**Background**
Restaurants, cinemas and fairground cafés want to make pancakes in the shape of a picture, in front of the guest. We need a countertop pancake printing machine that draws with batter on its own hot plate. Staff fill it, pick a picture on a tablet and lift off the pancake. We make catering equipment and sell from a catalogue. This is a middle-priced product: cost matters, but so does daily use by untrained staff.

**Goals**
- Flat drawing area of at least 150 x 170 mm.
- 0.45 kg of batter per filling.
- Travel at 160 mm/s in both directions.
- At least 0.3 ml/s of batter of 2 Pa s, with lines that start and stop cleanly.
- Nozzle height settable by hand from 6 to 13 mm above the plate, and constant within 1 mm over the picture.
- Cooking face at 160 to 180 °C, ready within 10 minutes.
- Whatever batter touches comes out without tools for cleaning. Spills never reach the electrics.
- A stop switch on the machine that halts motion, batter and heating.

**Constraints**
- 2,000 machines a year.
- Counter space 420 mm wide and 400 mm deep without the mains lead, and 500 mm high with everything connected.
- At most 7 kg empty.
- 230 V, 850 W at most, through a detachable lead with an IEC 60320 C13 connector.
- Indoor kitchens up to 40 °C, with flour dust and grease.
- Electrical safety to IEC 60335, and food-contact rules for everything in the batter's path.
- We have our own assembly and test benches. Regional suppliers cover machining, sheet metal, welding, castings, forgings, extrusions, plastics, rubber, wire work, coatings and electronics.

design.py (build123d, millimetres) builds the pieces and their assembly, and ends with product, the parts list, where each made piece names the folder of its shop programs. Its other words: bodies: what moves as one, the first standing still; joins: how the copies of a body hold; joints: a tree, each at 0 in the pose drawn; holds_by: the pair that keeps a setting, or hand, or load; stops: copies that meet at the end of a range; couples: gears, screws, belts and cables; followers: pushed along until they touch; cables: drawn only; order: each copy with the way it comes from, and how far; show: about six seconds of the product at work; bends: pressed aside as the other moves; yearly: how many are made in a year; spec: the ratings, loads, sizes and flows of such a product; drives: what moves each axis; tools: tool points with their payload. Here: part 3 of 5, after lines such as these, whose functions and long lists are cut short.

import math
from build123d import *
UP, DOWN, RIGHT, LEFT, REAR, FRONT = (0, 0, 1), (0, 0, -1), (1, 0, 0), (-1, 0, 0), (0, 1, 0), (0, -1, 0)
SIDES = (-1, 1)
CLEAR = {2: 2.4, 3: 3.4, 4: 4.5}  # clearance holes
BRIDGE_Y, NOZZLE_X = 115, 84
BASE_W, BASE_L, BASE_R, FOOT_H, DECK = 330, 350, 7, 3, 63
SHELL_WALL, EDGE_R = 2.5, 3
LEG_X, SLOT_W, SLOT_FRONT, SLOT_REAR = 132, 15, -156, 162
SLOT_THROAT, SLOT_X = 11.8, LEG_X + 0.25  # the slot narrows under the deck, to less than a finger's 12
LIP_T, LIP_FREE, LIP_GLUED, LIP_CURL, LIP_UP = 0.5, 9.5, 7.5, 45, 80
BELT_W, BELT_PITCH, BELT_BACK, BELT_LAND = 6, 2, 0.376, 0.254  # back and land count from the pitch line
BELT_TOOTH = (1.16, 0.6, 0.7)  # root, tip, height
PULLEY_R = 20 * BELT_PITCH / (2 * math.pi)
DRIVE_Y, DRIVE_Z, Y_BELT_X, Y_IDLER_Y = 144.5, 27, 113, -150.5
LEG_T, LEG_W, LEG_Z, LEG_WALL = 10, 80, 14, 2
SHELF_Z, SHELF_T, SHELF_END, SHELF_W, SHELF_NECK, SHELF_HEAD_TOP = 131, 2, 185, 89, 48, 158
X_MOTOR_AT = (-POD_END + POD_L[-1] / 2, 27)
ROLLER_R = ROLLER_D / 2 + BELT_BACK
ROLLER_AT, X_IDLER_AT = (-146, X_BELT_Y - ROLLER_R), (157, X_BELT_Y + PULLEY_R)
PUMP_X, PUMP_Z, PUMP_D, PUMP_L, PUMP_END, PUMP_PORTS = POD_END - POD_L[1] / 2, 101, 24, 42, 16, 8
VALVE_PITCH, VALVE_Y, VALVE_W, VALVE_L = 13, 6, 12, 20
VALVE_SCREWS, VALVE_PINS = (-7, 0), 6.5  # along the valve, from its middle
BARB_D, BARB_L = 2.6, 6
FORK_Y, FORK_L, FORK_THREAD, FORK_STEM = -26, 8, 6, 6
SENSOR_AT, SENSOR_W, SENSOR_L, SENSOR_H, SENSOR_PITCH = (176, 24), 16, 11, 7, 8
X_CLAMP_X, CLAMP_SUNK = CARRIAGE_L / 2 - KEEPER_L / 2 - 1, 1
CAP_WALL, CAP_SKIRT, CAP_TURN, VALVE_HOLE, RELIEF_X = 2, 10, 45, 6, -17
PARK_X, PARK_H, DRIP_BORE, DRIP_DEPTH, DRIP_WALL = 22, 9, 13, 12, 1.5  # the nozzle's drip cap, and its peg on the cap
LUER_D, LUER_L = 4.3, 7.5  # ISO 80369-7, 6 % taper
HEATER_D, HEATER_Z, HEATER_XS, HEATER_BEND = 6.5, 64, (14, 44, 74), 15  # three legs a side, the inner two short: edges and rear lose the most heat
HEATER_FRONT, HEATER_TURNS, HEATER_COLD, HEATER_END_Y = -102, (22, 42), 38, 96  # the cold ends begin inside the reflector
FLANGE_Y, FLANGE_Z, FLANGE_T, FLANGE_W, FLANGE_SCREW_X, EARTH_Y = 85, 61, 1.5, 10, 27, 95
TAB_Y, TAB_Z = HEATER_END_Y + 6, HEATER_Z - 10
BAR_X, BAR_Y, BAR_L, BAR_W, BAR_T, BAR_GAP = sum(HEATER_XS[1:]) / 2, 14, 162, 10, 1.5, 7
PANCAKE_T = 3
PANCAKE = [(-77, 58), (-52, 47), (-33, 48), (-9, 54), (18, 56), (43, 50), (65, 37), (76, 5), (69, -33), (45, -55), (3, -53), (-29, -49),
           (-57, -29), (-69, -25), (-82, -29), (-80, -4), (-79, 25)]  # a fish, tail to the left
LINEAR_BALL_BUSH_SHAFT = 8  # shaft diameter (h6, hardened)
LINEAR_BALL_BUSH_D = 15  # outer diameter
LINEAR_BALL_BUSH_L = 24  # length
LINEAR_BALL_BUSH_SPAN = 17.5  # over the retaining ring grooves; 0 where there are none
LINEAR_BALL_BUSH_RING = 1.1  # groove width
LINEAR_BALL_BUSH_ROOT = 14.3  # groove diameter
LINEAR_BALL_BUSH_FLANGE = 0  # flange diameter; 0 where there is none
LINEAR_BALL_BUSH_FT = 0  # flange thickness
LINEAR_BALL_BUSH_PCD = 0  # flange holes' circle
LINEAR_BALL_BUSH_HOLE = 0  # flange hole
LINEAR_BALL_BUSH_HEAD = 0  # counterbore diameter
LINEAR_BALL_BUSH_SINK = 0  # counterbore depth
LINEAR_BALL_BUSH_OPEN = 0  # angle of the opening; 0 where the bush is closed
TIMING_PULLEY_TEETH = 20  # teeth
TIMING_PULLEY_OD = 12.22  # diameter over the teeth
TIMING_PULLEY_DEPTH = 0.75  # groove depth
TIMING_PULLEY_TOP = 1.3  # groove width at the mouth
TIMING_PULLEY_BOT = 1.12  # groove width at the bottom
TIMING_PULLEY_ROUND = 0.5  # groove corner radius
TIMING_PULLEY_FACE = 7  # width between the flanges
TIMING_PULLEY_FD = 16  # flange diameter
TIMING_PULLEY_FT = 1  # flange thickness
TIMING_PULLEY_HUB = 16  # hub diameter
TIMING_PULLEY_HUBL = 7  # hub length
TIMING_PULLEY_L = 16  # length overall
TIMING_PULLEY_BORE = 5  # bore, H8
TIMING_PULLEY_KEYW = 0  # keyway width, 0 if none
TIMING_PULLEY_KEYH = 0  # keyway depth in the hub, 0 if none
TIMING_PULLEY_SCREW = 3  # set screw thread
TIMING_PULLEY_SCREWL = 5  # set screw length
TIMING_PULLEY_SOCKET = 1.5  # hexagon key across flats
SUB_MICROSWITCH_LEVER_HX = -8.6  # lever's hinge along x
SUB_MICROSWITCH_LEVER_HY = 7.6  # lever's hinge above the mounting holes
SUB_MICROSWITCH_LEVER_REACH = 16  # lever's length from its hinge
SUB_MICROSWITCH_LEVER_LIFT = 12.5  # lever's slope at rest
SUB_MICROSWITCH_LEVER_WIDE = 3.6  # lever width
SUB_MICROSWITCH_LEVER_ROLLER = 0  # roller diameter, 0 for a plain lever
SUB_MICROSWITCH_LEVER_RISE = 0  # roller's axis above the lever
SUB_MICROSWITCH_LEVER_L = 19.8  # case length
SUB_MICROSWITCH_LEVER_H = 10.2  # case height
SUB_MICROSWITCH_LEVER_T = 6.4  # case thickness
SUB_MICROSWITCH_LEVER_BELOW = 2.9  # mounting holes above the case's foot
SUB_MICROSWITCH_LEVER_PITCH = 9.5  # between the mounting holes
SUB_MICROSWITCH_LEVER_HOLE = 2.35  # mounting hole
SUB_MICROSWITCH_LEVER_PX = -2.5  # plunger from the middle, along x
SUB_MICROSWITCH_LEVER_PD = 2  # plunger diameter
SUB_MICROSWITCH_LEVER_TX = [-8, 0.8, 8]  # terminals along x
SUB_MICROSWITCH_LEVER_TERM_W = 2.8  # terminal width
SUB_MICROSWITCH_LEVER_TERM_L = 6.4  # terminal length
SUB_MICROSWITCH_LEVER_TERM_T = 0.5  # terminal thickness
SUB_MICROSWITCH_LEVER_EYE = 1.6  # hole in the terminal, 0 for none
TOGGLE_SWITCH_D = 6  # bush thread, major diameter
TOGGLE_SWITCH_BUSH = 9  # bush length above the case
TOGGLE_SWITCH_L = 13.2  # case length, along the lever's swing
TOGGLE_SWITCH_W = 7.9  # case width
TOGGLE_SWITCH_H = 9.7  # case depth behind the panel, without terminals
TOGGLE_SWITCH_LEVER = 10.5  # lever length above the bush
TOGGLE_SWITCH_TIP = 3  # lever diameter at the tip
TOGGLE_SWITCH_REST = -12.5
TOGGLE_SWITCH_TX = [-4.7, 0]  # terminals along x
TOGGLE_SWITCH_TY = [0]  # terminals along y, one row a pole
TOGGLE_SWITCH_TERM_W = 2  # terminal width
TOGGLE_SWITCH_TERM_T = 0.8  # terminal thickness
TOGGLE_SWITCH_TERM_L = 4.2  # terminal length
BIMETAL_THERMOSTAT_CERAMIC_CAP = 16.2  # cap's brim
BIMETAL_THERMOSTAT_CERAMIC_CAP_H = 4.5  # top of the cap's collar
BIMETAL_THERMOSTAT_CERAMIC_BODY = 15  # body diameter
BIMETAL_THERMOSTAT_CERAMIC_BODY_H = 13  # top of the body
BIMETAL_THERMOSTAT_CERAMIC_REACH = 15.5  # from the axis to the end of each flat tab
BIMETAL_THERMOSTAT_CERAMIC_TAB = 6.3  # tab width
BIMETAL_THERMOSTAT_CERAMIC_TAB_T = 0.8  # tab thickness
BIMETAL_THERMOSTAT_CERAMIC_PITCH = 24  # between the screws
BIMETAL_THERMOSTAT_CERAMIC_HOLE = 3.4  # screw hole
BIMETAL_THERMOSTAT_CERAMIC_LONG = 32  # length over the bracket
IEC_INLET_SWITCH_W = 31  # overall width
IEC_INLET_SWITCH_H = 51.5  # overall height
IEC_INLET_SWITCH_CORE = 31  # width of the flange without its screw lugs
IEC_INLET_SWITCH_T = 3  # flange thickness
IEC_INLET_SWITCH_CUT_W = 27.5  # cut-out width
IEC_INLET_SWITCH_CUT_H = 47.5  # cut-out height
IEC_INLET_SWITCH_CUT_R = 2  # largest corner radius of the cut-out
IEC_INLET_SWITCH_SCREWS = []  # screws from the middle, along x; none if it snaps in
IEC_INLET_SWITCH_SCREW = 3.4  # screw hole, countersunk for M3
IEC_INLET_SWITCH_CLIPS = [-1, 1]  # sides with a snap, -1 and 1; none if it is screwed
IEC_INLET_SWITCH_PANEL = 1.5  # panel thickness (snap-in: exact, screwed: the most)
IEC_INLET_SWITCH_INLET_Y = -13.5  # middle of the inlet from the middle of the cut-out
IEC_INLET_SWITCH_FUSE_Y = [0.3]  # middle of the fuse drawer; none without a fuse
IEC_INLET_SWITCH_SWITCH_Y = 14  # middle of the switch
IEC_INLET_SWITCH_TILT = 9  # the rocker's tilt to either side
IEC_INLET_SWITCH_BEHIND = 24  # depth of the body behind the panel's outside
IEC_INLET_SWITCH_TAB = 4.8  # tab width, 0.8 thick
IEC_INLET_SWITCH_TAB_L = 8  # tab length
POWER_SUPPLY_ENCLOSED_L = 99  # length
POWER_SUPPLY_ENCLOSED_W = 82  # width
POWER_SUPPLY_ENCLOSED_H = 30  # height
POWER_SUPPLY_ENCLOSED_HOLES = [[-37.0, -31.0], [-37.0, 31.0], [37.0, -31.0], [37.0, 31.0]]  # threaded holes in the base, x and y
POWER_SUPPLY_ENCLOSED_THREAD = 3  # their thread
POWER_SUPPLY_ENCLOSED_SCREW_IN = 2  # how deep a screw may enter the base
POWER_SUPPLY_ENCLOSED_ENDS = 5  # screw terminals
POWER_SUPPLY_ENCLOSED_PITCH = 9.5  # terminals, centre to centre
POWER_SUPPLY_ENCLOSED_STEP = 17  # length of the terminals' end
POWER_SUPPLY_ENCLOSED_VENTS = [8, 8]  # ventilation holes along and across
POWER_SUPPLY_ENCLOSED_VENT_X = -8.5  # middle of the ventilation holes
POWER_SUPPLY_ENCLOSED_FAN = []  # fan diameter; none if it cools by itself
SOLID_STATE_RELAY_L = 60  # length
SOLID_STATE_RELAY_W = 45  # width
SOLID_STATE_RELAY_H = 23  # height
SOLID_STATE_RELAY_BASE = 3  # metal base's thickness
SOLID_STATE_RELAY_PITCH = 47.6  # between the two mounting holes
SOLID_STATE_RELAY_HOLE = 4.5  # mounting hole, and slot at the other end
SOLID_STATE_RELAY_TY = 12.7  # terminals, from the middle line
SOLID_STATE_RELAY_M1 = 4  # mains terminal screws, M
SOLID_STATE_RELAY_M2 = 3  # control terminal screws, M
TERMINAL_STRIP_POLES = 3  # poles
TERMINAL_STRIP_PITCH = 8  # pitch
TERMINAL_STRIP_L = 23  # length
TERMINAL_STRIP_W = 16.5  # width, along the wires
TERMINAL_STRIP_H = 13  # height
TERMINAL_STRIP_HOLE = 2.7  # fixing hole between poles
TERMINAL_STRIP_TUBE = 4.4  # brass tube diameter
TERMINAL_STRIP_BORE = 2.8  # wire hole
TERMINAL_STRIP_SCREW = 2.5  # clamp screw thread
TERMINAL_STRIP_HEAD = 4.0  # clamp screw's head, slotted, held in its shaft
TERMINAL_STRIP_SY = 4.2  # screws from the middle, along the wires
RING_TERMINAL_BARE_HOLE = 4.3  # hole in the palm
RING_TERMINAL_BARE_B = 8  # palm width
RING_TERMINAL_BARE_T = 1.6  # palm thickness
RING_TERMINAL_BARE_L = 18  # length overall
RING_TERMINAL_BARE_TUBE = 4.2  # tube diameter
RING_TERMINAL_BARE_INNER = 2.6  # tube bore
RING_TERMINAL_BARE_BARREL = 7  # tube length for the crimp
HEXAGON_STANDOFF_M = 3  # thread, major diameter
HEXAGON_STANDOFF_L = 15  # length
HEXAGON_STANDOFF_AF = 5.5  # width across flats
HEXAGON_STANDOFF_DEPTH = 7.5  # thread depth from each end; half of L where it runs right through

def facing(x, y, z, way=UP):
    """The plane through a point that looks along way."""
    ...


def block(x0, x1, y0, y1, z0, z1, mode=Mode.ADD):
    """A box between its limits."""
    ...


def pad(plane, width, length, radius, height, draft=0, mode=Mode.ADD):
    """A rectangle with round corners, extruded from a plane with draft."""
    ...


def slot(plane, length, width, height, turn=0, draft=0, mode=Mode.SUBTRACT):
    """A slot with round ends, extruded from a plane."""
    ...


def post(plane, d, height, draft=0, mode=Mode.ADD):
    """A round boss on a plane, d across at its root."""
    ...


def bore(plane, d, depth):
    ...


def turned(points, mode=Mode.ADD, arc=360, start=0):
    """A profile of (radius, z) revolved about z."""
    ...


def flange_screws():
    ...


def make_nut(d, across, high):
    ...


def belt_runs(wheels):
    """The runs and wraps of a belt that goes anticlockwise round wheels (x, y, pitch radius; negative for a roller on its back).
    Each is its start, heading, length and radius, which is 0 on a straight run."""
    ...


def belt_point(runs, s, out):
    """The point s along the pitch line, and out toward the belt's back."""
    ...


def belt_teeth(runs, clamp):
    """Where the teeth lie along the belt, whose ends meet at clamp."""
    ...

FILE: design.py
def make_belt(wheels, clamp):
    runs, (root, tip, height) = belt_runs(wheels), BELT_TOOTH
    tooth = [(-root / 2, 0), (-tip / 2, height), (tip / 2, height), (root / 2, 0)]
    with BuildPart() as belt:
        with BuildLine() as back:
            s = 0
            for _, _, length, r in runs:
                a, m, b = (belt_point(runs, s + part * length, BELT_BACK) for part in (0, 0.5, 1))
                ThreePointArc(a, m, b) if r else Line(a, b)
                s += length
        teeth = Wire.make_polygon([belt_point(runs, s + u, -BELT_LAND - h) for s in belt_teeth(runs, clamp) for u, h in tooth])
        extrude(Face(back.wire(), [teeth]).moved(Location((0, 0, -BELT_W / 2))), amount=BELT_W, dir=UP)
    return belt.part


Y_WHEELS, Y_CLAMP = [(DRIVE_Y, DRIVE_Z, PULLEY_R), (Y_IDLER_Y, DRIVE_Z, PULLEY_R)], DRIVE_Y - BRIDGE_Y
X_WHEELS, X_CLAMP = [(*ROLLER_AT, -ROLLER_R), (*X_IDLER_AT, PULLEY_R), (*X_MOTOR_AT, PULLEY_R)], NOZZLE_X + X_CLAMP_X - ROLLER_AT[0]


def make_dust_lip(side):
    """A rubber strip, stuck under the deck, that lies across a slot and curls up where the leg passes."""
    x, z = SLOT_X + SLOT_THROAT / 2 - 0.1, DECK - SHELL_WALL
    leg = BRIDGE_Y - LEG_W / 2 - 6
    stations = [(SLOT_FRONT + 2, 6), *[(leg - LIP_CURL * (1 - k / 4), 6 + (LIP_UP - 6) * k / 4) for k in range(5)], (SLOT_REAR - 2, LIP_UP)]
    with BuildPart() as lip:
        for y, angle in stations:
            a = math.radians(angle)
            tip = (x - LIP_FREE * math.cos(a), z + LIP_FREE * math.sin(a))
            corners = [(x + LIP_GLUED, z), (x, z), tip, (tip[0] - LIP_T * math.sin(a), tip[1] - LIP_T * math.cos(a)), (x - LIP_T * math.tan(a / 2), z - LIP_T), (x + LIP_GLUED, z - LIP_T)]
            with BuildSketch(Plane.XZ.offset(-y)):
                with BuildLine():
                    Polyline(*[(side * u, w) for u, w in corners], close=True)
                make_face()
        loft(ruled=True)
    return lip.part


def make_heater():
    """A sheathed tube bent flat. Each cold end has a ceramic bead and a tab; a flange, welded across both, fixes and earths the sheath."""
    (inner, middle, outer), (front, rear) = HEATER_XS, HEATER_TURNS
    with BuildPart() as heater:
        with BuildLine(Plane.XY.offset(HEATER_Z)) as path:
            for side in SIDES:
                Line((side * inner, HEATER_END_Y), (side * inner, front))
                ThreePointArc((side * inner, front), (side * (inner + middle) / 2, front - (middle - inner) / 2), (side * middle, front))
                Line((side * middle, front), (side * middle, rear))
                ThreePointArc((side * middle, rear), (side * BAR_X, rear + (outer - middle) / 2), (side * outer, rear))
            FilletPolyline((-outer, rear), (-outer, HEATER_FRONT), (outer, HEATER_FRONT), (outer, rear), radius=HEATER_BEND)
        with BuildSketch(facing(inner, HEATER_END_Y, HEATER_Z, FRONT)):
            Circle(HEATER_D / 2)
        sweep(path=path.wire())
        for side in SIDES:
            x = side * inner
            post(facing(x, HEATER_END_Y, HEATER_Z, REAR), 5, 3)
            post(facing(x, HEATER_END_Y, HEATER_Z, REAR), 2.5, TAB_Y + 1 - HEATER_END_Y)
            block(x - 3.15, x + 3.15, TAB_Y - 0.4, TAB_Y + 0.4, TAB_Z, HEATER_Z)
        slot(facing(0, FLANGE_Y, FLANGE_Z, DOWN), 2 * FLANGE_SCREW_X + FLANGE_W, FLANGE_W, FLANGE_T, mode=Mode.ADD)
        slot(facing(0, (FLANGE_Y + EARTH_Y) / 2, FLANGE_Z, DOWN), EARTH_Y - FLANGE_Y + FLANGE_W - 1, FLANGE_W - 1, FLANGE_T, 90, mode=Mode.ADD)
        for x, y in flange_screws() + [(0, EARTH_Y)]:
            bore(facing(x, y, FLANGE_Z, DOWN), CLEAR[4], FLANGE_T)
    return heater.part


def make_thermistor():
    """A probe with an M3 stud, which points to -z."""
    with BuildPart() as probe:
        add(make_nut(3, 5.5, 4))
        post(facing(0, 0, -3), 3, 11)
    return probe.part


def make_pump():
    """Along z: the motor, then the head with its two barbs; two tags at the back."""
    with BuildPart() as pump:
        post(facing(0, 0, 0, DOWN), PUMP_D, PUMP_L)
        chamfer(pump.edges().filter_by(GeomType.CIRCLE), 0.8)
        for side in SIDES:
            post(facing(side * PUMP_PORTS / 2, 0, 0), BARB_D, BARB_L)
            bore(facing(side * PUMP_PORTS / 2, 0, 0), 1.6, BARB_L)
            block(side * 2.5 - 1, side * 2.5 + 1, -0.2, 0.2, -PUMP_L - 3, -PUMP_L)
    return pump.part


def make_valve():
    """It hangs under z = 0 by two M2 screws; the common barb, from the pump, points to +y and the bottle's to -y; the vent is below, a keyed socket above."""
    with BuildPart() as valve:
        block(-VALVE_W / 2, VALVE_W / 2, -VALVE_L / 2, VALVE_L / 2, -VALVE_W, 0)
        for side in SIDES:
            post(facing(0, side * VALVE_L / 2, -VALVE_W / 2, (0, side, 0)), BARB_D, BARB_L)
            bore(facing(0, side * VALVE_L / 2, -VALVE_W / 2, (0, side, 0)), 1.6, BARB_L)
        pad(facing(0, VALVE_PINS, 0), 6, 3.6, 0.4, 7)
        pad(facing(0, VALVE_PINS, 7, DOWN), 4.8, 2.4, 0, 5, mode=Mode.SUBTRACT)
        bore(facing(0, -VALVE_L / 4, -VALVE_W), 1.6, 3)
        for y in VALVE_SCREWS:
            bore(facing(0, y, 0, DOWN), 2, 4)
    return valve.part


def make_hose_fork():
    """It hangs under z = 0 by its threaded stem, which leads to the bottle; the small barb beside it leads to the sensor, the two at the rear to the valves."""
    left, right, middle = -VALVE_PITCH / 2, VALVE_PITCH / 2, -VALVE_W / 2
    with BuildPart() as fork:
        pad(facing(0, 0, 0, DOWN), VALVE_PITCH + FORK_L, FORK_L, 2, 10)
        post(facing(left, 0, 0), FORK_THREAD, FORK_STEM)
        for x, d, high in ((left, 3.2, FORK_STEM), (right, BARB_D, SHELF_T + 1)):
            post(facing(x, 0, 0), d, high + BARB_L)
            post(facing(x, FORK_L / 2, middle, REAR), BARB_D, BARB_L)
            bore(facing(x, 0, middle), d - 1, high + BARB_L - middle)
            bore(facing(x, 0, middle, REAR), 1.6, FORK_L / 2 + BARB_L)
        slot(facing(0, 0, middle - 1.2), VALVE_PITCH + 2.4, 2.4, 2.4)
    return fork.part

def make_sensor():
    """It stands on z = 0 on two M2 screws; on top are its barb and a keyed socket."""
    with BuildPart() as sensor:
        pad(Plane.XY, SENSOR_W, SENSOR_L, 1, SENSOR_H)
        post(facing(SENSOR_PITCH / 2, 0, SENSOR_H), BARB_D, BARB_L)
        bore(facing(SENSOR_PITCH / 2, 0, SENSOR_H), 1.2, BARB_L)
        pad(facing(-SENSOR_PITCH / 2, 0, SENSOR_H), 4.5, 8, 0.4, 4)
        pad(facing(-SENSOR_PITCH / 2, 0, SENSOR_H + 4, DOWN), 3.3, 6.8, 0, 3.5, mode=Mode.SUBTRACT)
        for side in SIDES:
            bore(facing(side * SENSOR_PITCH / 2, 0, 0), 2, 4)
    return sensor.part


def make_drip_cap():
    """Pushed over the nozzle's collar, its floor shuts the tip while the bottle is filled and carried. Its mouth lies on z = 0."""
    with BuildPart() as cap:
        post(Plane.XY, DRIP_BORE + 2 * DRIP_WALL, DRIP_DEPTH + DRIP_WALL)
        fillet(cap.edges().group_by(Axis.Z)[-1], DRIP_WALL)
        bore(Plane.XY, DRIP_BORE, DRIP_DEPTH)
    return cap.part


def make_filter():
    """A disc filter with a male Luer below, whose root lies on z = 2, and a barb above."""
    with BuildPart() as disc:
        turned([(1, -6), (LUER_D / 2 - 0.16, -6), (LUER_D / 2 + 0.08, 2), (12.5, 3), (12.5, 7), (3, 9), (1.6, 9), (1.6, 9 + BARB_L), (1, 9 + BARB_L)])
    return disc.part


def make_relief_valve():
    """A rubber duckbill and umbrella in one, buttoned into the cap, whose underside lies on z = 0."""
    with BuildPart() as valve:
        r = VALVE_HOLE / 2
        turned([(0, -6), (1, -6), (r + 0.6, -1), (r + 0.6, 0), (r + 0.05, 0), (r + 0.05, CAP_WALL), (7, CAP_WALL), (7, CAP_WALL + 0.5), (2, CAP_WALL + 2), (0, CAP_WALL + 2)])
    return valve.part


def make_pancake():
    with BuildPart() as pancake:
        with BuildSketch():
            with BuildLine():
                Spline(*PANCAKE[:15])
                Spline(*PANCAKE[14:], PANCAKE[0])
            make_face()
        extrude(amount=PANCAKE_T, dir=UP)
    return pancake.part


def make_linear_ball_bush_bush():
    low = (Align.CENTER, Align.CENTER, Align.MIN)
    with BuildPart() as bush:
        Cylinder(LINEAR_BALL_BUSH_D / 2, LINEAR_BALL_BUSH_L, align=low)
        chamfer(bush.edges().filter_by(GeomType.CIRCLE), LINEAR_BALL_BUSH_D * 0.02)
        if LINEAR_BALL_BUSH_SPAN:  # grooves for retaining rings
            with Locations((0, 0, LINEAR_BALL_BUSH_L / 2 - LINEAR_BALL_BUSH_SPAN / 2), (0, 0, LINEAR_BALL_BUSH_L / 2 + LINEAR_BALL_BUSH_SPAN / 2 - LINEAR_BALL_BUSH_RING)):
                Cylinder(LINEAR_BALL_BUSH_D, LINEAR_BALL_BUSH_RING, align=low, mode=Mode.SUBTRACT)
                Cylinder(LINEAR_BALL_BUSH_ROOT / 2, LINEAR_BALL_BUSH_RING, align=low)
        if LINEAR_BALL_BUSH_FLANGE:
            Cylinder(LINEAR_BALL_BUSH_FLANGE / 2, LINEAR_BALL_BUSH_FT, align=low)
            with Locations(Plane.XY.rotated((180, 0, 0))):
                with PolarLocations(LINEAR_BALL_BUSH_PCD / 2, 4, 45):
                    CounterBoreHole(LINEAR_BALL_BUSH_HOLE / 2, LINEAR_BALL_BUSH_HEAD / 2, LINEAR_BALL_BUSH_SINK, LINEAR_BALL_BUSH_FT)
        with Locations((0, 0, 0), (0, 0, LINEAR_BALL_BUSH_L - LINEAR_BALL_BUSH_D * 0.03)):  # the end seals lie a little inside the sleeve
            Cylinder(LINEAR_BALL_BUSH_D * 0.3 + LINEAR_BALL_BUSH_SHAFT * 0.2, LINEAR_BALL_BUSH_D * 0.03, align=low, mode=Mode.SUBTRACT)
        Cylinder(LINEAR_BALL_BUSH_SHAFT / 2 + 0.02, LINEAR_BALL_BUSH_L, align=low, mode=Mode.SUBTRACT)
        if LINEAR_BALL_BUSH_OPEN:  # a wedge cut away for the shaft's supports
            with BuildSketch():
                Polygon((0, 0), (-LINEAR_BALL_BUSH_D * math.tan(math.radians(LINEAR_BALL_BUSH_OPEN / 2)), -LINEAR_BALL_BUSH_D), (LINEAR_BALL_BUSH_D * math.tan(math.radians(LINEAR_BALL_BUSH_OPEN / 2)), -LINEAR_BALL_BUSH_D), align=None)
            extrude(amount=LINEAR_BALL_BUSH_L, mode=Mode.SUBTRACT)
    return bush.part.moved(Location((0, 0, -LINEAR_BALL_BUSH_FT)))  # the flange's seat comes to z = 0


def make_timing_pulley_pulley():
    with BuildSketch() as groove:
        Polygon((0.3, TIMING_PULLEY_TOP / 2), (-TIMING_PULLEY_DEPTH, TIMING_PULLEY_BOT / 2), (-TIMING_PULLEY_DEPTH, -TIMING_PULLEY_BOT / 2), (0.3, -TIMING_PULLEY_TOP / 2), align=None)
        fillet(groove.vertices().sort_by(Axis.X)[:2], TIMING_PULLEY_ROUND)
    with BuildPart() as pulley:
        with Locations((0, 0, TIMING_PULLEY_HUBL)):
            Cylinder(TIMING_PULLEY_OD / 2 - TIMING_PULLEY_DEPTH - 0.4, TIMING_PULLEY_L - TIMING_PULLEY_HUBL, align=(Align.CENTER, Align.CENTER, Align.MIN))
        with Locations((0, 0, TIMING_PULLEY_HUBL), (0, 0, TIMING_PULLEY_L - TIMING_PULLEY_FT)):
            Cylinder(TIMING_PULLEY_FD / 2, TIMING_PULLEY_FT, align=(Align.CENTER, Align.CENTER, Align.MIN))
        Cylinder(TIMING_PULLEY_HUB / 2, TIMING_PULLEY_HUBL, align=(Align.CENTER, Align.CENTER, Align.MIN))
        Cylinder(TIMING_PULLEY_BORE / 2, 3 * TIMING_PULLEY_L, mode=Mode.SUBTRACT)
        if TIMING_PULLEY_KEYW:
            with Locations((TIMING_PULLEY_BORE / 4 + TIMING_PULLEY_KEYH / 2, 0, 0)):
                Box(TIMING_PULLEY_BORE / 2 + TIMING_PULLEY_KEYH, TIMING_PULLEY_KEYW, 3 * TIMING_PULLEY_L, mode=Mode.SUBTRACT)
        for turn in (0, 90):  # threaded holes for the set screws
            with Locations(Location((0, 0, TIMING_PULLEY_HUBL / 2), (0, 0, turn)) * Location((0, 0, 0), (0, 90, 0))):
                Cylinder(TIMING_PULLEY_SCREW / 2 + 0.03, TIMING_PULLEY_HUB, align=(Align.CENTER, Align.CENTER, Align.MIN), mode=Mode.SUBTRACT)
        with BuildSketch(Plane.XY.offset(TIMING_PULLEY_HUBL + TIMING_PULLEY_FT)):
            Circle(TIMING_PULLEY_OD / 2)
            Circle(TIMING_PULLEY_OD / 2 - TIMING_PULLEY_DEPTH - 0.4, mode=Mode.SUBTRACT)
            with PolarLocations(TIMING_PULLEY_OD / 2, TIMING_PULLEY_TEETH):
                add(groove.sketch, mode=Mode.SUBTRACT)
        extrude(amount=TIMING_PULLEY_FACE)
    return pulley.part


def make_timing_pulley_set_screws():
    with BuildPart() as screws:
        for turn, start in ((0, TIMING_PULLEY_BORE / 2 + TIMING_PULLEY_KEYH), (90, TIMING_PULLEY_BORE / 2)):  # one bears on the key, if any, the other on the shaft
            with BuildSketch(Plane(Location((0, 0, TIMING_PULLEY_HUBL / 2), (0, 0, turn)) * Location((start, 0, 0), (0, 90, 0)))):
                Circle(TIMING_PULLEY_SCREW / 2)
            extrude(amount=TIMING_PULLEY_SCREWL)
            with BuildSketch(Plane(Location((0, 0, TIMING_PULLEY_HUBL / 2), (0, 0, turn)) * Location((start + TIMING_PULLEY_SCREWL, 0, 0), (0, 90, 0)))):
                RegularPolygon(TIMING_PULLEY_SOCKET / 2, 6, major_radius=False)
            extrude(amount=-TIMING_PULLEY_SCREWL / 2, mode=Mode.SUBTRACT)
    return screws.part


def make_sub_microswitch_lever_case():
    top = SUB_MICROSWITCH_LEVER_H - SUB_MICROSWITCH_LEVER_BELOW
    with BuildPart() as case:
        with Locations((0, top - SUB_MICROSWITCH_LEVER_H / 2, SUB_MICROSWITCH_LEVER_T / 2)):
            Box(SUB_MICROSWITCH_LEVER_L, SUB_MICROSWITCH_LEVER_H, SUB_MICROSWITCH_LEVER_T)
        chamfer(case.edges().filter_by(Axis.Z), 0.4)
        with Locations((-SUB_MICROSWITCH_LEVER_PITCH / 2, 0, SUB_MICROSWITCH_LEVER_T / 2), (SUB_MICROSWITCH_LEVER_PITCH / 2, 0, SUB_MICROSWITCH_LEVER_T / 2)):
            Cylinder(SUB_MICROSWITCH_LEVER_HOLE / 2, SUB_MICROSWITCH_LEVER_T, mode=Mode.SUBTRACT)
        with Locations((SUB_MICROSWITCH_LEVER_PX, top - 1.4, SUB_MICROSWITCH_LEVER_T / 2)):
            Box(SUB_MICROSWITCH_LEVER_PD + 0.9, 2.8, SUB_MICROSWITCH_LEVER_PD + 0.1, mode=Mode.SUBTRACT)  # the plunger's guide
        with Locations((SUB_MICROSWITCH_LEVER_HX, SUB_MICROSWITCH_LEVER_HY, SUB_MICROSWITCH_LEVER_T / 2)):
            Cylinder(0.65, SUB_MICROSWITCH_LEVER_WIDE + 0.2, mode=Mode.SUBTRACT)  # groove for the lever's hinge
        with BuildSketch(Plane.XY.offset(SUB_MICROSWITCH_LEVER_T - 1.2)):
            with Locations((0, top - SUB_MICROSWITCH_LEVER_H / 2)):
                Rectangle(SUB_MICROSWITCH_LEVER_L, SUB_MICROSWITCH_LEVER_H)
                Rectangle(SUB_MICROSWITCH_LEVER_L - 0.4, SUB_MICROSWITCH_LEVER_H - 0.4, mode=Mode.SUBTRACT)
        extrude(amount=0.15, mode=Mode.SUBTRACT)  # joint of case and cover
    return case.part


def make_sub_microswitch_lever_lever():
    under = (SUB_MICROSWITCH_LEVER_PX - SUB_MICROSWITCH_LEVER_HX) * math.tan(math.radians(SUB_MICROSWITCH_LEVER_LIFT)) + SUB_MICROSWITCH_LEVER_HY  # the lever's height over the plunger
    foot = SUB_MICROSWITCH_LEVER_H - SUB_MICROSWITCH_LEVER_BELOW - 1
    with BuildPart() as lever:
        with Locations(Location((SUB_MICROSWITCH_LEVER_HX, SUB_MICROSWITCH_LEVER_HY, SUB_MICROSWITCH_LEVER_T / 2), (0, 0, SUB_MICROSWITCH_LEVER_LIFT))):
            Cylinder(0.6, SUB_MICROSWITCH_LEVER_WIDE)  # rolled end, the hinge
            with Locations((SUB_MICROSWITCH_LEVER_REACH / 2, 0, 0)):
                Box(SUB_MICROSWITCH_LEVER_REACH, 0.3, SUB_MICROSWITCH_LEVER_WIDE)
            if SUB_MICROSWITCH_LEVER_ROLLER:
                with Locations((SUB_MICROSWITCH_LEVER_REACH, SUB_MICROSWITCH_LEVER_RISE / 2 + 0.3, SUB_MICROSWITCH_LEVER_WIDE / 2 - 0.15), (SUB_MICROSWITCH_LEVER_REACH, SUB_MICROSWITCH_LEVER_RISE / 2 + 0.3, 0.15 - SUB_MICROSWITCH_LEVER_WIDE / 2)):
                    Box(2, SUB_MICROSWITCH_LEVER_RISE + 0.9, 0.3)  # ears
                with Locations((SUB_MICROSWITCH_LEVER_REACH, SUB_MICROSWITCH_LEVER_RISE, 0)):
                    Cylinder(SUB_MICROSWITCH_LEVER_ROLLER / 2, SUB_MICROSWITCH_LEVER_WIDE - 0.6)
                    Cylinder(0.6, SUB_MICROSWITCH_LEVER_WIDE + 0.4)
        with Locations(Location((SUB_MICROSWITCH_LEVER_PX, (under - 0.1 + foot) / 2, SUB_MICROSWITCH_LEVER_T / 2), (90, 0, 0))):
            Cylinder(SUB_MICROSWITCH_LEVER_PD / 2, under - 0.1 - foot)  # the plunger, which follows the lever
    return lever.part


def make_sub_microswitch_lever_terminals():
    with BuildPart() as tabs:
        with Locations(*[(x, -SUB_MICROSWITCH_LEVER_BELOW - SUB_MICROSWITCH_LEVER_TERM_L / 2, SUB_MICROSWITCH_LEVER_T / 2) for x in SUB_MICROSWITCH_LEVER_TX]):
            Box(SUB_MICROSWITCH_LEVER_TERM_T, SUB_MICROSWITCH_LEVER_TERM_L, SUB_MICROSWITCH_LEVER_TERM_W)
        if SUB_MICROSWITCH_LEVER_EYE:
            with Locations(*[Location((x, -SUB_MICROSWITCH_LEVER_BELOW - SUB_MICROSWITCH_LEVER_TERM_L + 2.2, SUB_MICROSWITCH_LEVER_T / 2), (0, 90, 0)) for x in SUB_MICROSWITCH_LEVER_TX]):
                Cylinder(SUB_MICROSWITCH_LEVER_EYE / 2, 2, mode=Mode.SUBTRACT)
    return tabs.part


def make_toggle_switch_bush():
    pivot = TOGGLE_SWITCH_BUSH - 0.35 * TOGGLE_SWITCH_D
    with BuildPart() as bush:
        with Locations((0, 0, -0.3)):
            Box(TOGGLE_SWITCH_L, TOGGLE_SWITCH_W, 0.6)  # steel cover over the case
        with Locations((0, 0, TOGGLE_SWITCH_BUSH / 2)):
            Cylinder(TOGGLE_SWITCH_D / 2, TOGGLE_SWITCH_BUSH)
        chamfer(bush.edges().group_by(Axis.Z)[-1], 0.07 * TOGGLE_SWITCH_D)
        with Locations((TOGGLE_SWITCH_D / 2, 0, TOGGLE_SWITCH_BUSH / 2 + 0.5)):
            Box(0.15 * TOGGLE_SWITCH_D, 0.16 * TOGGLE_SWITCH_D, TOGGLE_SWITCH_BUSH, mode=Mode.SUBTRACT)  # keyway for the tabbed washer
        with Locations((0, 0, pivot - 0.4 * TOGGLE_SWITCH_D)):
            Cylinder(0.36 * TOGGLE_SWITCH_D + 0.05, TOGGLE_SWITCH_BUSH, align=(Align.CENTER, Align.CENTER, Align.MIN), mode=Mode.SUBTRACT)
    return bush.part


def make_toggle_switch_case():
    with BuildPart() as case:
        with Locations((0, 0, -TOGGLE_SWITCH_H / 2 - 0.3)):
            Box(TOGGLE_SWITCH_L - 0.4, TOGGLE_SWITCH_W - 0.4, TOGGLE_SWITCH_H - 0.6)
        chamfer(case.edges().group_by(Axis.Z)[0], 0.04 * TOGGLE_SWITCH_L)
    return case.part


def make_toggle_switch_lever():
    pivot = TOGGLE_SWITCH_BUSH - 0.35 * TOGGLE_SWITCH_D
    reach = TOGGLE_SWITCH_BUSH - pivot + TOGGLE_SWITCH_LEVER - TOGGLE_SWITCH_TIP / 2
    with BuildPart() as lever:
        with Locations(Location((0, 0, pivot), (0, TOGGLE_SWITCH_REST, 0))):
            Sphere(0.36 * TOGGLE_SWITCH_D)  # turns in the bush
            Cone(0.17 * TOGGLE_SWITCH_D, TOGGLE_SWITCH_TIP / 2, reach, align=(Align.CENTER, Align.CENTER, Align.MIN))
            with Locations((0, 0, reach)):
                Sphere(TOGGLE_SWITCH_TIP / 2)
    return lever.part


def make_toggle_switch_terminals():
    with BuildPart() as terminals:
        with Locations(*[(x, y, -TOGGLE_SWITCH_H - TOGGLE_SWITCH_TERM_L / 2) for x in TOGGLE_SWITCH_TX for y in TOGGLE_SWITCH_TY]):
            Box(TOGGLE_SWITCH_TERM_T, TOGGLE_SWITCH_TERM_W, TOGGLE_SWITCH_TERM_L)
        with Locations(*[Location((x, y, -TOGGLE_SWITCH_H - 0.65 * TOGGLE_SWITCH_TERM_L), (0, 90, 0)) for x in TOGGLE_SWITCH_TX for y in TOGGLE_SWITCH_TY]):
            Cylinder(0.55 + 0.04 * TOGGLE_SWITCH_TERM_W, 2 * TOGGLE_SWITCH_TERM_T, mode=Mode.SUBTRACT)
    return terminals.part


def make_bimetal_thermostat_ceramic_body():
    with BuildPart() as body:
        with Locations((0, 0, 0.6)):
            Cylinder(BIMETAL_THERMOSTAT_CERAMIC_BODY / 2 - 0.4, BIMETAL_THERMOSTAT_CERAMIC_BODY_H - 0.6, align=(Align.CENTER, Align.CENTER, Align.MIN))
        with Locations((0, 0, BIMETAL_THERMOSTAT_CERAMIC_CAP_H)):
            Cylinder(BIMETAL_THERMOSTAT_CERAMIC_BODY / 2, BIMETAL_THERMOSTAT_CERAMIC_BODY_H - BIMETAL_THERMOSTAT_CERAMIC_CAP_H, align=(Align.CENTER, Align.CENTER, Align.MIN))
        fillet(body.edges().group_by(Axis.Z)[-1], 0.4)
        with Locations((0, 0, BIMETAL_THERMOSTAT_CERAMIC_BODY_H)):
            Box(BIMETAL_THERMOSTAT_CERAMIC_BODY - 2, 1.6, 3, align=(Align.CENTER, Align.CENTER, Align.CENTER))  # the rib between the tabs
    return body.part


def make_bimetal_thermostat_ceramic_cap():
    with BuildPart() as cap:
        Cylinder(BIMETAL_THERMOSTAT_CERAMIC_CAP / 2, 1.5, align=(Align.CENTER, Align.CENTER, Align.MIN))
        fillet(cap.edges().group_by(Axis.Z)[0], 0.5)
        Cylinder(BIMETAL_THERMOSTAT_CERAMIC_BODY / 2 + 0.2, BIMETAL_THERMOSTAT_CERAMIC_CAP_H, align=(Align.CENTER, Align.CENTER, Align.MIN))  # the collar, crimped on the body
        with Locations((0, 0, 0.6)):
            Cylinder(BIMETAL_THERMOSTAT_CERAMIC_BODY / 2 - 0.4, BIMETAL_THERMOSTAT_CERAMIC_CAP_H, align=(Align.CENTER, Align.CENTER, Align.MIN), mode=Mode.SUBTRACT)
    return cap.part


def make_bimetal_thermostat_ceramic_bracket():
    a, b, c = BIMETAL_THERMOSTAT_CERAMIC_CAP / 2 + 0.3, BIMETAL_THERMOSTAT_CERAMIC_CAP / 2 + 1.1, BIMETAL_THERMOSTAT_CERAMIC_LONG / 2
    with BuildPart() as bracket:
        with BuildSketch(Plane.XZ):  # seen from the side: the ring lies on the brim, the ears step down to the surface
            with BuildLine():
                Polyline((-c, 0.1), (-b, 0.1), (-a, 1.5), (a, 1.5), (b, 0.1), (c, 0.1), (c, 0.9), (b + 0.3, 0.9), (a + 0.3, 2.3), (-a - 0.3, 2.3), (-b - 0.3, 0.9), (-c, 0.9), close=True)
            make_face()
        extrude(amount=15, both=True)
        with BuildSketch():
            with BuildSketch(mode=Mode.PRIVATE) as rounds:
                Circle(BIMETAL_THERMOSTAT_CERAMIC_CAP / 2 + 1.6)
                with Locations((-BIMETAL_THERMOSTAT_CERAMIC_PITCH / 2, 0), (BIMETAL_THERMOSTAT_CERAMIC_PITCH / 2, 0)):
                    Circle((BIMETAL_THERMOSTAT_CERAMIC_LONG - BIMETAL_THERMOSTAT_CERAMIC_PITCH) / 2)
            make_hull(rounds.sketch.edges())
            Circle(BIMETAL_THERMOSTAT_CERAMIC_BODY / 2 + 0.35, mode=Mode.SUBTRACT)
            with Locations((-BIMETAL_THERMOSTAT_CERAMIC_PITCH / 2, 0), (BIMETAL_THERMOSTAT_CERAMIC_PITCH / 2, 0)):
                Circle(BIMETAL_THERMOSTAT_CERAMIC_HOLE / 2, mode=Mode.SUBTRACT)
        extrude(amount=5, mode=Mode.INTERSECT)
    return bracket.part


def make_bimetal_thermostat_ceramic_tabs():
    """The low form: both tabs lie flat, square to the bracket."""
    top, half = BIMETAL_THERMOSTAT_CERAMIC_BODY_H, BIMETAL_THERMOSTAT_CERAMIC_TAB / 2
    with BuildPart() as tabs:
        for side in SIDES:
            block(-half, half, side * 1.4, side * BIMETAL_THERMOSTAT_CERAMIC_REACH, top, top + BIMETAL_THERMOSTAT_CERAMIC_TAB_T)
            post(facing(0, side * 3.4, top), 3, 1.5)  # rivet
            bore(facing(0, side * (BIMETAL_THERMOSTAT_CERAMIC_REACH - 4), top), 1.8, BIMETAL_THERMOSTAT_CERAMIC_TAB_T)  # the receptacle snaps in this hole
    return tabs.part


def make_iec_inlet_switch_inlet():
    floor = IEC_INLET_SWITCH_T - 16.5  # the pins stand on it
    with BuildPart() as inlet:
        with BuildSketch():
            RectangleRounded(IEC_INLET_SWITCH_CORE, IEC_INLET_SWITCH_H, 2)
            for x in IEC_INLET_SWITCH_SCREWS:
                with Locations((x, 0)):
                    Circle(IEC_INLET_SWITCH_W / 2 - abs(x))
            make_hull()
        extrude(amount=IEC_INLET_SWITCH_T)
        with BuildSketch():
            RectangleRounded(IEC_INLET_SWITCH_CUT_W - 0.4, IEC_INLET_SWITCH_CUT_H - 0.4, IEC_INLET_SWITCH_CUT_R + 0.3)
        extrude(amount=-IEC_INLET_SWITCH_BEHIND)
        with BuildSketch(Plane.XY.offset(IEC_INLET_SWITCH_T)):
            with Locations((0, IEC_INLET_SWITCH_INLET_Y)):
                Polygon((-12.3, -8.3), (12.3, -8.3), (12.3, 3.3), (7.3, 8.3), (-7.3, 8.3), (-12.3, 3.3), align=None)
        extrude(amount=-16.5, mode=Mode.SUBTRACT)
        with Locations((-7, IEC_INLET_SWITCH_INLET_Y - 2, floor - 0.5), (7, IEC_INLET_SWITCH_INLET_Y - 2, floor - 0.5), (0, IEC_INLET_SWITCH_INLET_Y + 2, floor - 0.5)):
            Box(2, 4, 15.5, align=(Align.CENTER, Align.CENTER, Align.MIN))
        with Locations((-7, IEC_INLET_SWITCH_INLET_Y - 2, -IEC_INLET_SWITCH_BEHIND), (7, IEC_INLET_SWITCH_INLET_Y - 2, -IEC_INLET_SWITCH_BEHIND), (0, IEC_INLET_SWITCH_INLET_Y + 2, -IEC_INLET_SWITCH_BEHIND), *[(x, IEC_INLET_SWITCH_SWITCH_Y + y, -IEC_INLET_SWITCH_BEHIND) for x in (-4, 4) for y in (-3.5, 3.5)]):
            Box(0.8, IEC_INLET_SWITCH_TAB, 2 * IEC_INLET_SWITCH_TAB_L)
        with Locations((0, IEC_INLET_SWITCH_SWITCH_Y, IEC_INLET_SWITCH_T)):
            Box(19.2, 13, 18, mode=Mode.SUBTRACT)  # the rocker's well
        for x in IEC_INLET_SWITCH_SCREWS:
            with Locations((x, 0, IEC_INLET_SWITCH_T)):
                CounterSinkHole(IEC_INLET_SWITCH_SCREW / 2, 3.2)
        for side in IEC_INLET_SWITCH_CLIPS:  # snaps that spring out behind the panel
            with BuildSketch(Plane.XZ):
                Polygon((side * (IEC_INLET_SWITCH_CUT_W / 2 - 0.5), -IEC_INLET_SWITCH_PANEL - 0.1), (side * (IEC_INLET_SWITCH_CUT_W / 2 + 1), -IEC_INLET_SWITCH_PANEL - 0.1), (side * (IEC_INLET_SWITCH_CUT_W / 2 - 0.5), -IEC_INLET_SWITCH_PANEL - 7), align=None)
            extrude(amount=4, both=True)
        for y in IEC_INLET_SWITCH_FUSE_Y:
            with BuildSketch(Plane.XY.offset(IEC_INLET_SWITCH_T)):
                with Locations((0, y)):
                    Rectangle(24, 8)
                    Rectangle(23, 7, mode=Mode.SUBTRACT)
                with Locations((0, y - 3)):
                    Rectangle(7, 2)  # notch to pull the drawer out
            extrude(amount=-1.5, mode=Mode.SUBTRACT)
    return inlet.part


def make_iec_inlet_switch_rocker():
    with BuildPart() as rocker:
        with BuildSketch(Plane.XZ):
            Polygon((-8.8, 3.2), (0, 1.8), (8.8, 3.2), (8.2, -3), (-8.2, -3), align=None)
        extrude(amount=6.3, both=True)
    return rocker.part.moved(Location((0, IEC_INLET_SWITCH_SWITCH_Y, IEC_INLET_SWITCH_T - 1), (0, -IEC_INLET_SWITCH_TILT, 0)))


def make_power_supply_enclosed_supply():
    edge = POWER_SUPPLY_ENCLOSED_L / 2 - POWER_SUPPLY_ENCLOSED_STEP  # the cover ends here, the terminals begin
    side = -POWER_SUPPLY_ENCLOSED_W / 2 + 3 + POWER_SUPPLY_ENCLOSED_ENDS * POWER_SUPPLY_ENCLOSED_PITCH / 2  # middle of the terminals
    low = Align.CENTER, Align.CENTER, Align.MIN
    with BuildPart() as supply:
        with Locations((-POWER_SUPPLY_ENCLOSED_STEP / 2, 0, 0)):
            Box(POWER_SUPPLY_ENCLOSED_L - POWER_SUPPLY_ENCLOSED_STEP, POWER_SUPPLY_ENCLOSED_W, POWER_SUPPLY_ENCLOSED_H, align=low)
        Box(POWER_SUPPLY_ENCLOSED_L, POWER_SUPPLY_ENCLOSED_W, 1.5, align=low)
        with Locations((edge + POWER_SUPPLY_ENCLOSED_STEP / 2 - 1, side, 0)):
            Box(POWER_SUPPLY_ENCLOSED_STEP - 2, POWER_SUPPLY_ENCLOSED_ENDS * POWER_SUPPLY_ENCLOSED_PITCH + 1.5, POWER_SUPPLY_ENCLOSED_H - 13, align=low)
        with Locations(*[(edge + POWER_SUPPLY_ENCLOSED_STEP / 2 - 1, side + (k - POWER_SUPPLY_ENCLOSED_ENDS / 2) * POWER_SUPPLY_ENCLOSED_PITCH, 0) for k in range(POWER_SUPPLY_ENCLOSED_ENDS + 1)]):
            Box(POWER_SUPPLY_ENCLOSED_STEP - 2, 1.5, POWER_SUPPLY_ENCLOSED_H - 5, align=low)
        with Locations(*[(edge + POWER_SUPPLY_ENCLOSED_STEP / 2, side + (k + 0.5 - POWER_SUPPLY_ENCLOSED_ENDS / 2) * POWER_SUPPLY_ENCLOSED_PITCH, POWER_SUPPLY_ENCLOSED_H - 13) for k in range(POWER_SUPPLY_ENCLOSED_ENDS)]):
            Cylinder(POWER_SUPPLY_ENCLOSED_PITCH * 0.35, 2.5, align=low)  # terminal screws
        with Locations(*[(edge + POWER_SUPPLY_ENCLOSED_STEP / 2, side + (k + 0.5 - POWER_SUPPLY_ENCLOSED_ENDS / 2) * POWER_SUPPLY_ENCLOSED_PITCH, POWER_SUPPLY_ENCLOSED_H - 10.5) for k in range(POWER_SUPPLY_ENCLOSED_ENDS)]):
            Box(POWER_SUPPLY_ENCLOSED_PITCH * 0.6, 1, 1.6, mode=Mode.SUBTRACT)
        with Locations(Location((edge, POWER_SUPPLY_ENCLOSED_W / 2 - 5, POWER_SUPPLY_ENCLOSED_H / 2), (0, 90, 0))):
            Cylinder(2.5, 4, align=low)  # trims the output voltage
        with Locations((POWER_SUPPLY_ENCLOSED_VENT_X, 0, POWER_SUPPLY_ENCLOSED_H)):
            with GridLocations(8, 8, *POWER_SUPPLY_ENCLOSED_VENTS):
                Cylinder(2.5, 2, mode=Mode.SUBTRACT)
        for fan in POWER_SUPPLY_ENCLOSED_FAN:
            with BuildSketch(Plane.XY.offset(POWER_SUPPLY_ENCLOSED_H)):
                with Locations((-POWER_SUPPLY_ENCLOSED_L / 2 + fan / 2 + 8, 0)):
                    for r in (1, 0.78, 0.56):
                        Circle(r * fan / 2)
                        Circle(r * fan / 2 - 4, mode=Mode.SUBTRACT)
                    Rectangle(fan, 3, mode=Mode.SUBTRACT)
                    Rectangle(3, fan, mode=Mode.SUBTRACT)
            extrude(amount=-1, mode=Mode.SUBTRACT)
        with Locations(*[(x, y, 0) for x, y in POWER_SUPPLY_ENCLOSED_HOLES]):
            Cylinder(POWER_SUPPLY_ENCLOSED_THREAD / 2, POWER_SUPPLY_ENCLOSED_SCREW_IN, align=low, mode=Mode.SUBTRACT)
    return supply.part


def make_power_supply_enclosed_terminal_cover():
    edge = POWER_SUPPLY_ENCLOSED_L / 2 - POWER_SUPPLY_ENCLOSED_STEP
    with BuildPart() as cover:
        with Locations((edge + 0.3, -POWER_SUPPLY_ENCLOSED_W / 2 + 3 + POWER_SUPPLY_ENCLOSED_ENDS * POWER_SUPPLY_ENCLOSED_PITCH / 2, POWER_SUPPLY_ENCLOSED_H - 0.5)):
            Box(POWER_SUPPLY_ENCLOSED_STEP - 0.3, POWER_SUPPLY_ENCLOSED_ENDS * POWER_SUPPLY_ENCLOSED_PITCH + 1.5, 1.2, align=(Align.MIN, Align.CENTER, Align.MAX))
        with Locations((POWER_SUPPLY_ENCLOSED_L / 2, -POWER_SUPPLY_ENCLOSED_W / 2 + 3 + POWER_SUPPLY_ENCLOSED_ENDS * POWER_SUPPLY_ENCLOSED_PITCH / 2, POWER_SUPPLY_ENCLOSED_H - 0.5)):
            Box(1.2, POWER_SUPPLY_ENCLOSED_ENDS * POWER_SUPPLY_ENCLOSED_PITCH + 1.5, 7, align=(Align.MAX, Align.CENTER, Align.MAX))
    return cover.part


def make_solid_state_relay_base():
    with BuildPart() as base:
        with Locations((0, 0, SOLID_STATE_RELAY_BASE / 2)):
            Box(SOLID_STATE_RELAY_L, SOLID_STATE_RELAY_W, SOLID_STATE_RELAY_BASE)
        fillet(base.edges().filter_by(Axis.Z), 2)
        with Locations((-SOLID_STATE_RELAY_PITCH / 2, 0, SOLID_STATE_RELAY_BASE), (SOLID_STATE_RELAY_PITCH / 2, 0, SOLID_STATE_RELAY_BASE)):
            Hole(SOLID_STATE_RELAY_HOLE / 2)
        with Locations((SOLID_STATE_RELAY_PITCH / 2 + 10, 0, SOLID_STATE_RELAY_BASE / 2)):
            Box(20, SOLID_STATE_RELAY_HOLE, SOLID_STATE_RELAY_BASE, mode=Mode.SUBTRACT)
    return base.part


def make_solid_state_relay_body():
    tall = SOLID_STATE_RELAY_H - SOLID_STATE_RELAY_BASE
    seat = SOLID_STATE_RELAY_BASE + 0.55 * tall  # the terminals' level
    with BuildPart() as body:
        with Locations((0, 0, SOLID_STATE_RELAY_BASE + tall / 2)):
            Box(SOLID_STATE_RELAY_L - 1, SOLID_STATE_RELAY_W - 1, tall)
        fillet(body.edges().filter_by(Axis.Z), 2)
        fillet(body.faces().sort_by(Axis.Z)[-1].edges(), 0.8)
        for end in (-1, 1):
            with Locations((end * SOLID_STATE_RELAY_PITCH / 2, 0, SOLID_STATE_RELAY_BASE + tall / 2)):  # room for the mounting screw's head
                Cylinder(SOLID_STATE_RELAY_HOLE + 0.5, tall, mode=Mode.SUBTRACT)
            with Locations((end * (SOLID_STATE_RELAY_PITCH / 2 + 10), 0, SOLID_STATE_RELAY_BASE + tall / 2)):
                Box(20, 2 * SOLID_STATE_RELAY_HOLE + 1, tall, mode=Mode.SUBTRACT)
            with Locations(*[(end * (SOLID_STATE_RELAY_PITCH / 2 + 3), side * SOLID_STATE_RELAY_TY, seat + 10) for side in (-1, 1)]):
                Box(17, 11, 20, mode=Mode.SUBTRACT)
        with Locations((8, 0, SOLID_STATE_RELAY_H)):
            Cylinder(1.5, 2, mode=Mode.SUBTRACT)
    return body.part


def make_solid_state_relay_terminals():
    seat = SOLID_STATE_RELAY_BASE + 0.55 * (SOLID_STATE_RELAY_H - SOLID_STATE_RELAY_BASE)
    with BuildPart() as terminals:
        for end, size in ((-1, SOLID_STATE_RELAY_M1), (1, SOLID_STATE_RELAY_M2)):
            for side in (-1, 1):
                with Locations((end * (SOLID_STATE_RELAY_PITCH / 2 + 0.5), side * SOLID_STATE_RELAY_TY, seat + 0.5)):
                    Box(10, 9, 1)
                with Locations((end * (SOLID_STATE_RELAY_PITCH / 2 + 0.5), side * SOLID_STATE_RELAY_TY, seat + 1 + 0.35 * size)):
                    Cylinder(size, 0.7 * size)
                with Locations((end * (SOLID_STATE_RELAY_PITCH / 2 + 0.5), side * SOLID_STATE_RELAY_TY, seat + 1 + 0.7 * size)):
                    Box(0.3 * size, 1.3 * size, 0.6 * size, mode=Mode.SUBTRACT)
                    Box(1.3 * size, 0.3 * size, 0.6 * size, mode=Mode.SUBTRACT)
    return terminals.part


def make_solid_state_relay_lamp():
    with BuildPart() as lamp:
        with Locations((8, 0, SOLID_STATE_RELAY_H - 0.5)):
            Cylinder(1.5, 1)
    return lamp.part

def make_terminal_strip_housing():
    mid = 1.2 + TERMINAL_STRIP_TUBE / 2
    with BuildPart() as housing:
        with BuildSketch():
            Rectangle(TERMINAL_STRIP_L - 2, TERMINAL_STRIP_HOLE + 2.4)  # the web that joins the poles
        extrude(amount=2.5)
        with GridLocations(TERMINAL_STRIP_PITCH, 1, TERMINAL_STRIP_POLES, 1):
            Box(TERMINAL_STRIP_PITCH - 1, TERMINAL_STRIP_W, mid + TERMINAL_STRIP_TUBE / 2 + 0.8, align=(Align.CENTER, Align.CENTER, Align.MIN))
            with Locations((0, -TERMINAL_STRIP_SY), (0, TERMINAL_STRIP_SY)):
                Cylinder(TERMINAL_STRIP_HEAD / 2 + 1.05, TERMINAL_STRIP_H, align=(Align.CENTER, Align.CENTER, Align.MIN))
        with GridLocations(TERMINAL_STRIP_PITCH, 1, TERMINAL_STRIP_POLES - 1, 1):
            Cylinder(TERMINAL_STRIP_HOLE / 2, 3 * TERMINAL_STRIP_H, mode=Mode.SUBTRACT)  # for the fixing screws, whose heads sit between the towers
        with GridLocations(TERMINAL_STRIP_PITCH, 1, TERMINAL_STRIP_POLES, 1):
            with Locations(Location((0, 0, mid), (90, 0, 0))):
                Cylinder(TERMINAL_STRIP_TUBE / 2 + 0.03, TERMINAL_STRIP_W + 1, mode=Mode.SUBTRACT)
            with Locations((0, -TERMINAL_STRIP_SY, mid), (0, TERMINAL_STRIP_SY, mid)):
                Cylinder(TERMINAL_STRIP_SCREW / 2 + 0.5, TERMINAL_STRIP_H, align=(Align.CENTER, Align.CENTER, Align.MIN), mode=Mode.SUBTRACT)
            with Locations((0, -TERMINAL_STRIP_SY, mid + TERMINAL_STRIP_TUBE / 2), (0, TERMINAL_STRIP_SY, mid + TERMINAL_STRIP_TUBE / 2)):
                Cylinder(TERMINAL_STRIP_HEAD / 2 + 0.25, TERMINAL_STRIP_H, align=(Align.CENTER, Align.CENTER, Align.MIN), mode=Mode.SUBTRACT)  # room for the head to come down
    return housing.part


def make_terminal_strip_tubes():
    with BuildPart() as tubes:
        with GridLocations(TERMINAL_STRIP_PITCH, 1, TERMINAL_STRIP_POLES, 1):
            with Locations(Location((0, 0, 1.2 + TERMINAL_STRIP_TUBE / 2), (90, 0, 0))):
                Cylinder(TERMINAL_STRIP_TUBE / 2, TERMINAL_STRIP_W - 4)
                Cylinder(TERMINAL_STRIP_BORE / 2, TERMINAL_STRIP_W, mode=Mode.SUBTRACT)
            with Locations((0, -TERMINAL_STRIP_SY, 1.2 + TERMINAL_STRIP_TUBE / 2), (0, TERMINAL_STRIP_SY, 1.2 + TERMINAL_STRIP_TUBE / 2)):
                Cylinder(TERMINAL_STRIP_SCREW / 2 + 0.03, TERMINAL_STRIP_H, align=(Align.CENTER, Align.CENTER, Align.MIN), mode=Mode.SUBTRACT)
    return tubes.part


def make_terminal_strip_screws():
    tip = 1.2 + TERMINAL_STRIP_TUBE / 2 + TERMINAL_STRIP_BORE / 2
    with BuildPart() as screws:
        with GridLocations(TERMINAL_STRIP_PITCH, 1, TERMINAL_STRIP_POLES, 1):
            with Locations((0, -TERMINAL_STRIP_SY, tip), (0, TERMINAL_STRIP_SY, tip)):
                Cylinder(TERMINAL_STRIP_SCREW / 2, TERMINAL_STRIP_H - 1.5 - tip, align=(Align.CENTER, Align.CENTER, Align.MIN))
            with Locations((0, -TERMINAL_STRIP_SY, TERMINAL_STRIP_H - 1.5), (0, TERMINAL_STRIP_SY, TERMINAL_STRIP_H - 1.5)):
                Cylinder(TERMINAL_STRIP_HEAD / 2, 0.7 * TERMINAL_STRIP_SCREW, align=(Align.CENTER, Align.CENTER, Align.MAX))
                Box(TERMINAL_STRIP_HEAD + 1, 0.8, 1.8, mode=Mode.SUBTRACT)
    return screws.part


def make_ring_terminal_bare_lug():
    end = RING_TERMINAL_BARE_L - RING_TERMINAL_BARE_B / 2
    with BuildPart() as lug:
        with BuildSketch():
            Circle(RING_TERMINAL_BARE_B / 2)
            with Locations((RING_TERMINAL_BARE_B / 4, 0)):
                Rectangle(RING_TERMINAL_BARE_B / 2 + 0.2, RING_TERMINAL_BARE_B)
            Circle(RING_TERMINAL_BARE_HOLE / 2, mode=Mode.SUBTRACT)
        extrude(amount=RING_TERMINAL_BARE_T)
        with BuildSketch(Plane.YZ.offset(RING_TERMINAL_BARE_B / 2)):  # the flat palm opens into the tube
            with Locations((0, RING_TERMINAL_BARE_T / 2)):
                RectangleRounded(RING_TERMINAL_BARE_B, RING_TERMINAL_BARE_T, 0.2 * RING_TERMINAL_BARE_T)
        with BuildSketch(Plane.YZ.offset(end - RING_TERMINAL_BARE_BARREL)):
            with Locations((0, RING_TERMINAL_BARE_TUBE / 2)):
                RectangleRounded(RING_TERMINAL_BARE_TUBE, RING_TERMINAL_BARE_TUBE, RING_TERMINAL_BARE_TUBE / 2 - 0.02)  # as good as round
        loft()
        with BuildSketch(Plane.YZ.offset(end - RING_TERMINAL_BARE_BARREL)):
            with Locations((0, RING_TERMINAL_BARE_TUBE / 2)):
                Circle(RING_TERMINAL_BARE_TUBE / 2)
        extrude(amount=RING_TERMINAL_BARE_BARREL)
        with BuildSketch(Plane.YZ.offset(end)):
            with Locations((0, RING_TERMINAL_BARE_TUBE / 2)):
                Circle(RING_TERMINAL_BARE_INNER / 2)
        extrude(amount=-RING_TERMINAL_BARE_BARREL, mode=Mode.SUBTRACT)
        with Locations((end - RING_TERMINAL_BARE_BARREL + 1.3, 0, RING_TERMINAL_BARE_TUBE)):
            Cylinder(0.8, RING_TERMINAL_BARE_TUBE, mode=Mode.SUBTRACT)  # to see that the wire is home
    return lug.part


def make_hexagon_standoff_standoff():
    up = (Align.CENTER, Align.CENTER, Align.MIN)
    with BuildPart() as standoff:
        Cylinder(0.59 * HEXAGON_STANDOFF_AF, HEXAGON_STANDOFF_L, align=up)
        chamfer(standoff.edges().filter_by(GeomType.CIRCLE), 0.08 * HEXAGON_STANDOFF_AF)  # turned ends, which cut the hexagon's corners
        with BuildSketch():
            RegularPolygon(HEXAGON_STANDOFF_AF / 2, 6, major_radius=False, rotation=30)
        extrude(amount=HEXAGON_STANDOFF_L, mode=Mode.INTERSECT)
        with Locations((0, 0, 0), (0, 0, HEXAGON_STANDOFF_L - HEXAGON_STANDOFF_DEPTH)):
            Cylinder(HEXAGON_STANDOFF_M / 2, HEXAGON_STANDOFF_DEPTH, align=up, mode=Mode.SUBTRACT)  # threads, at their major diameter
    return standoff.part
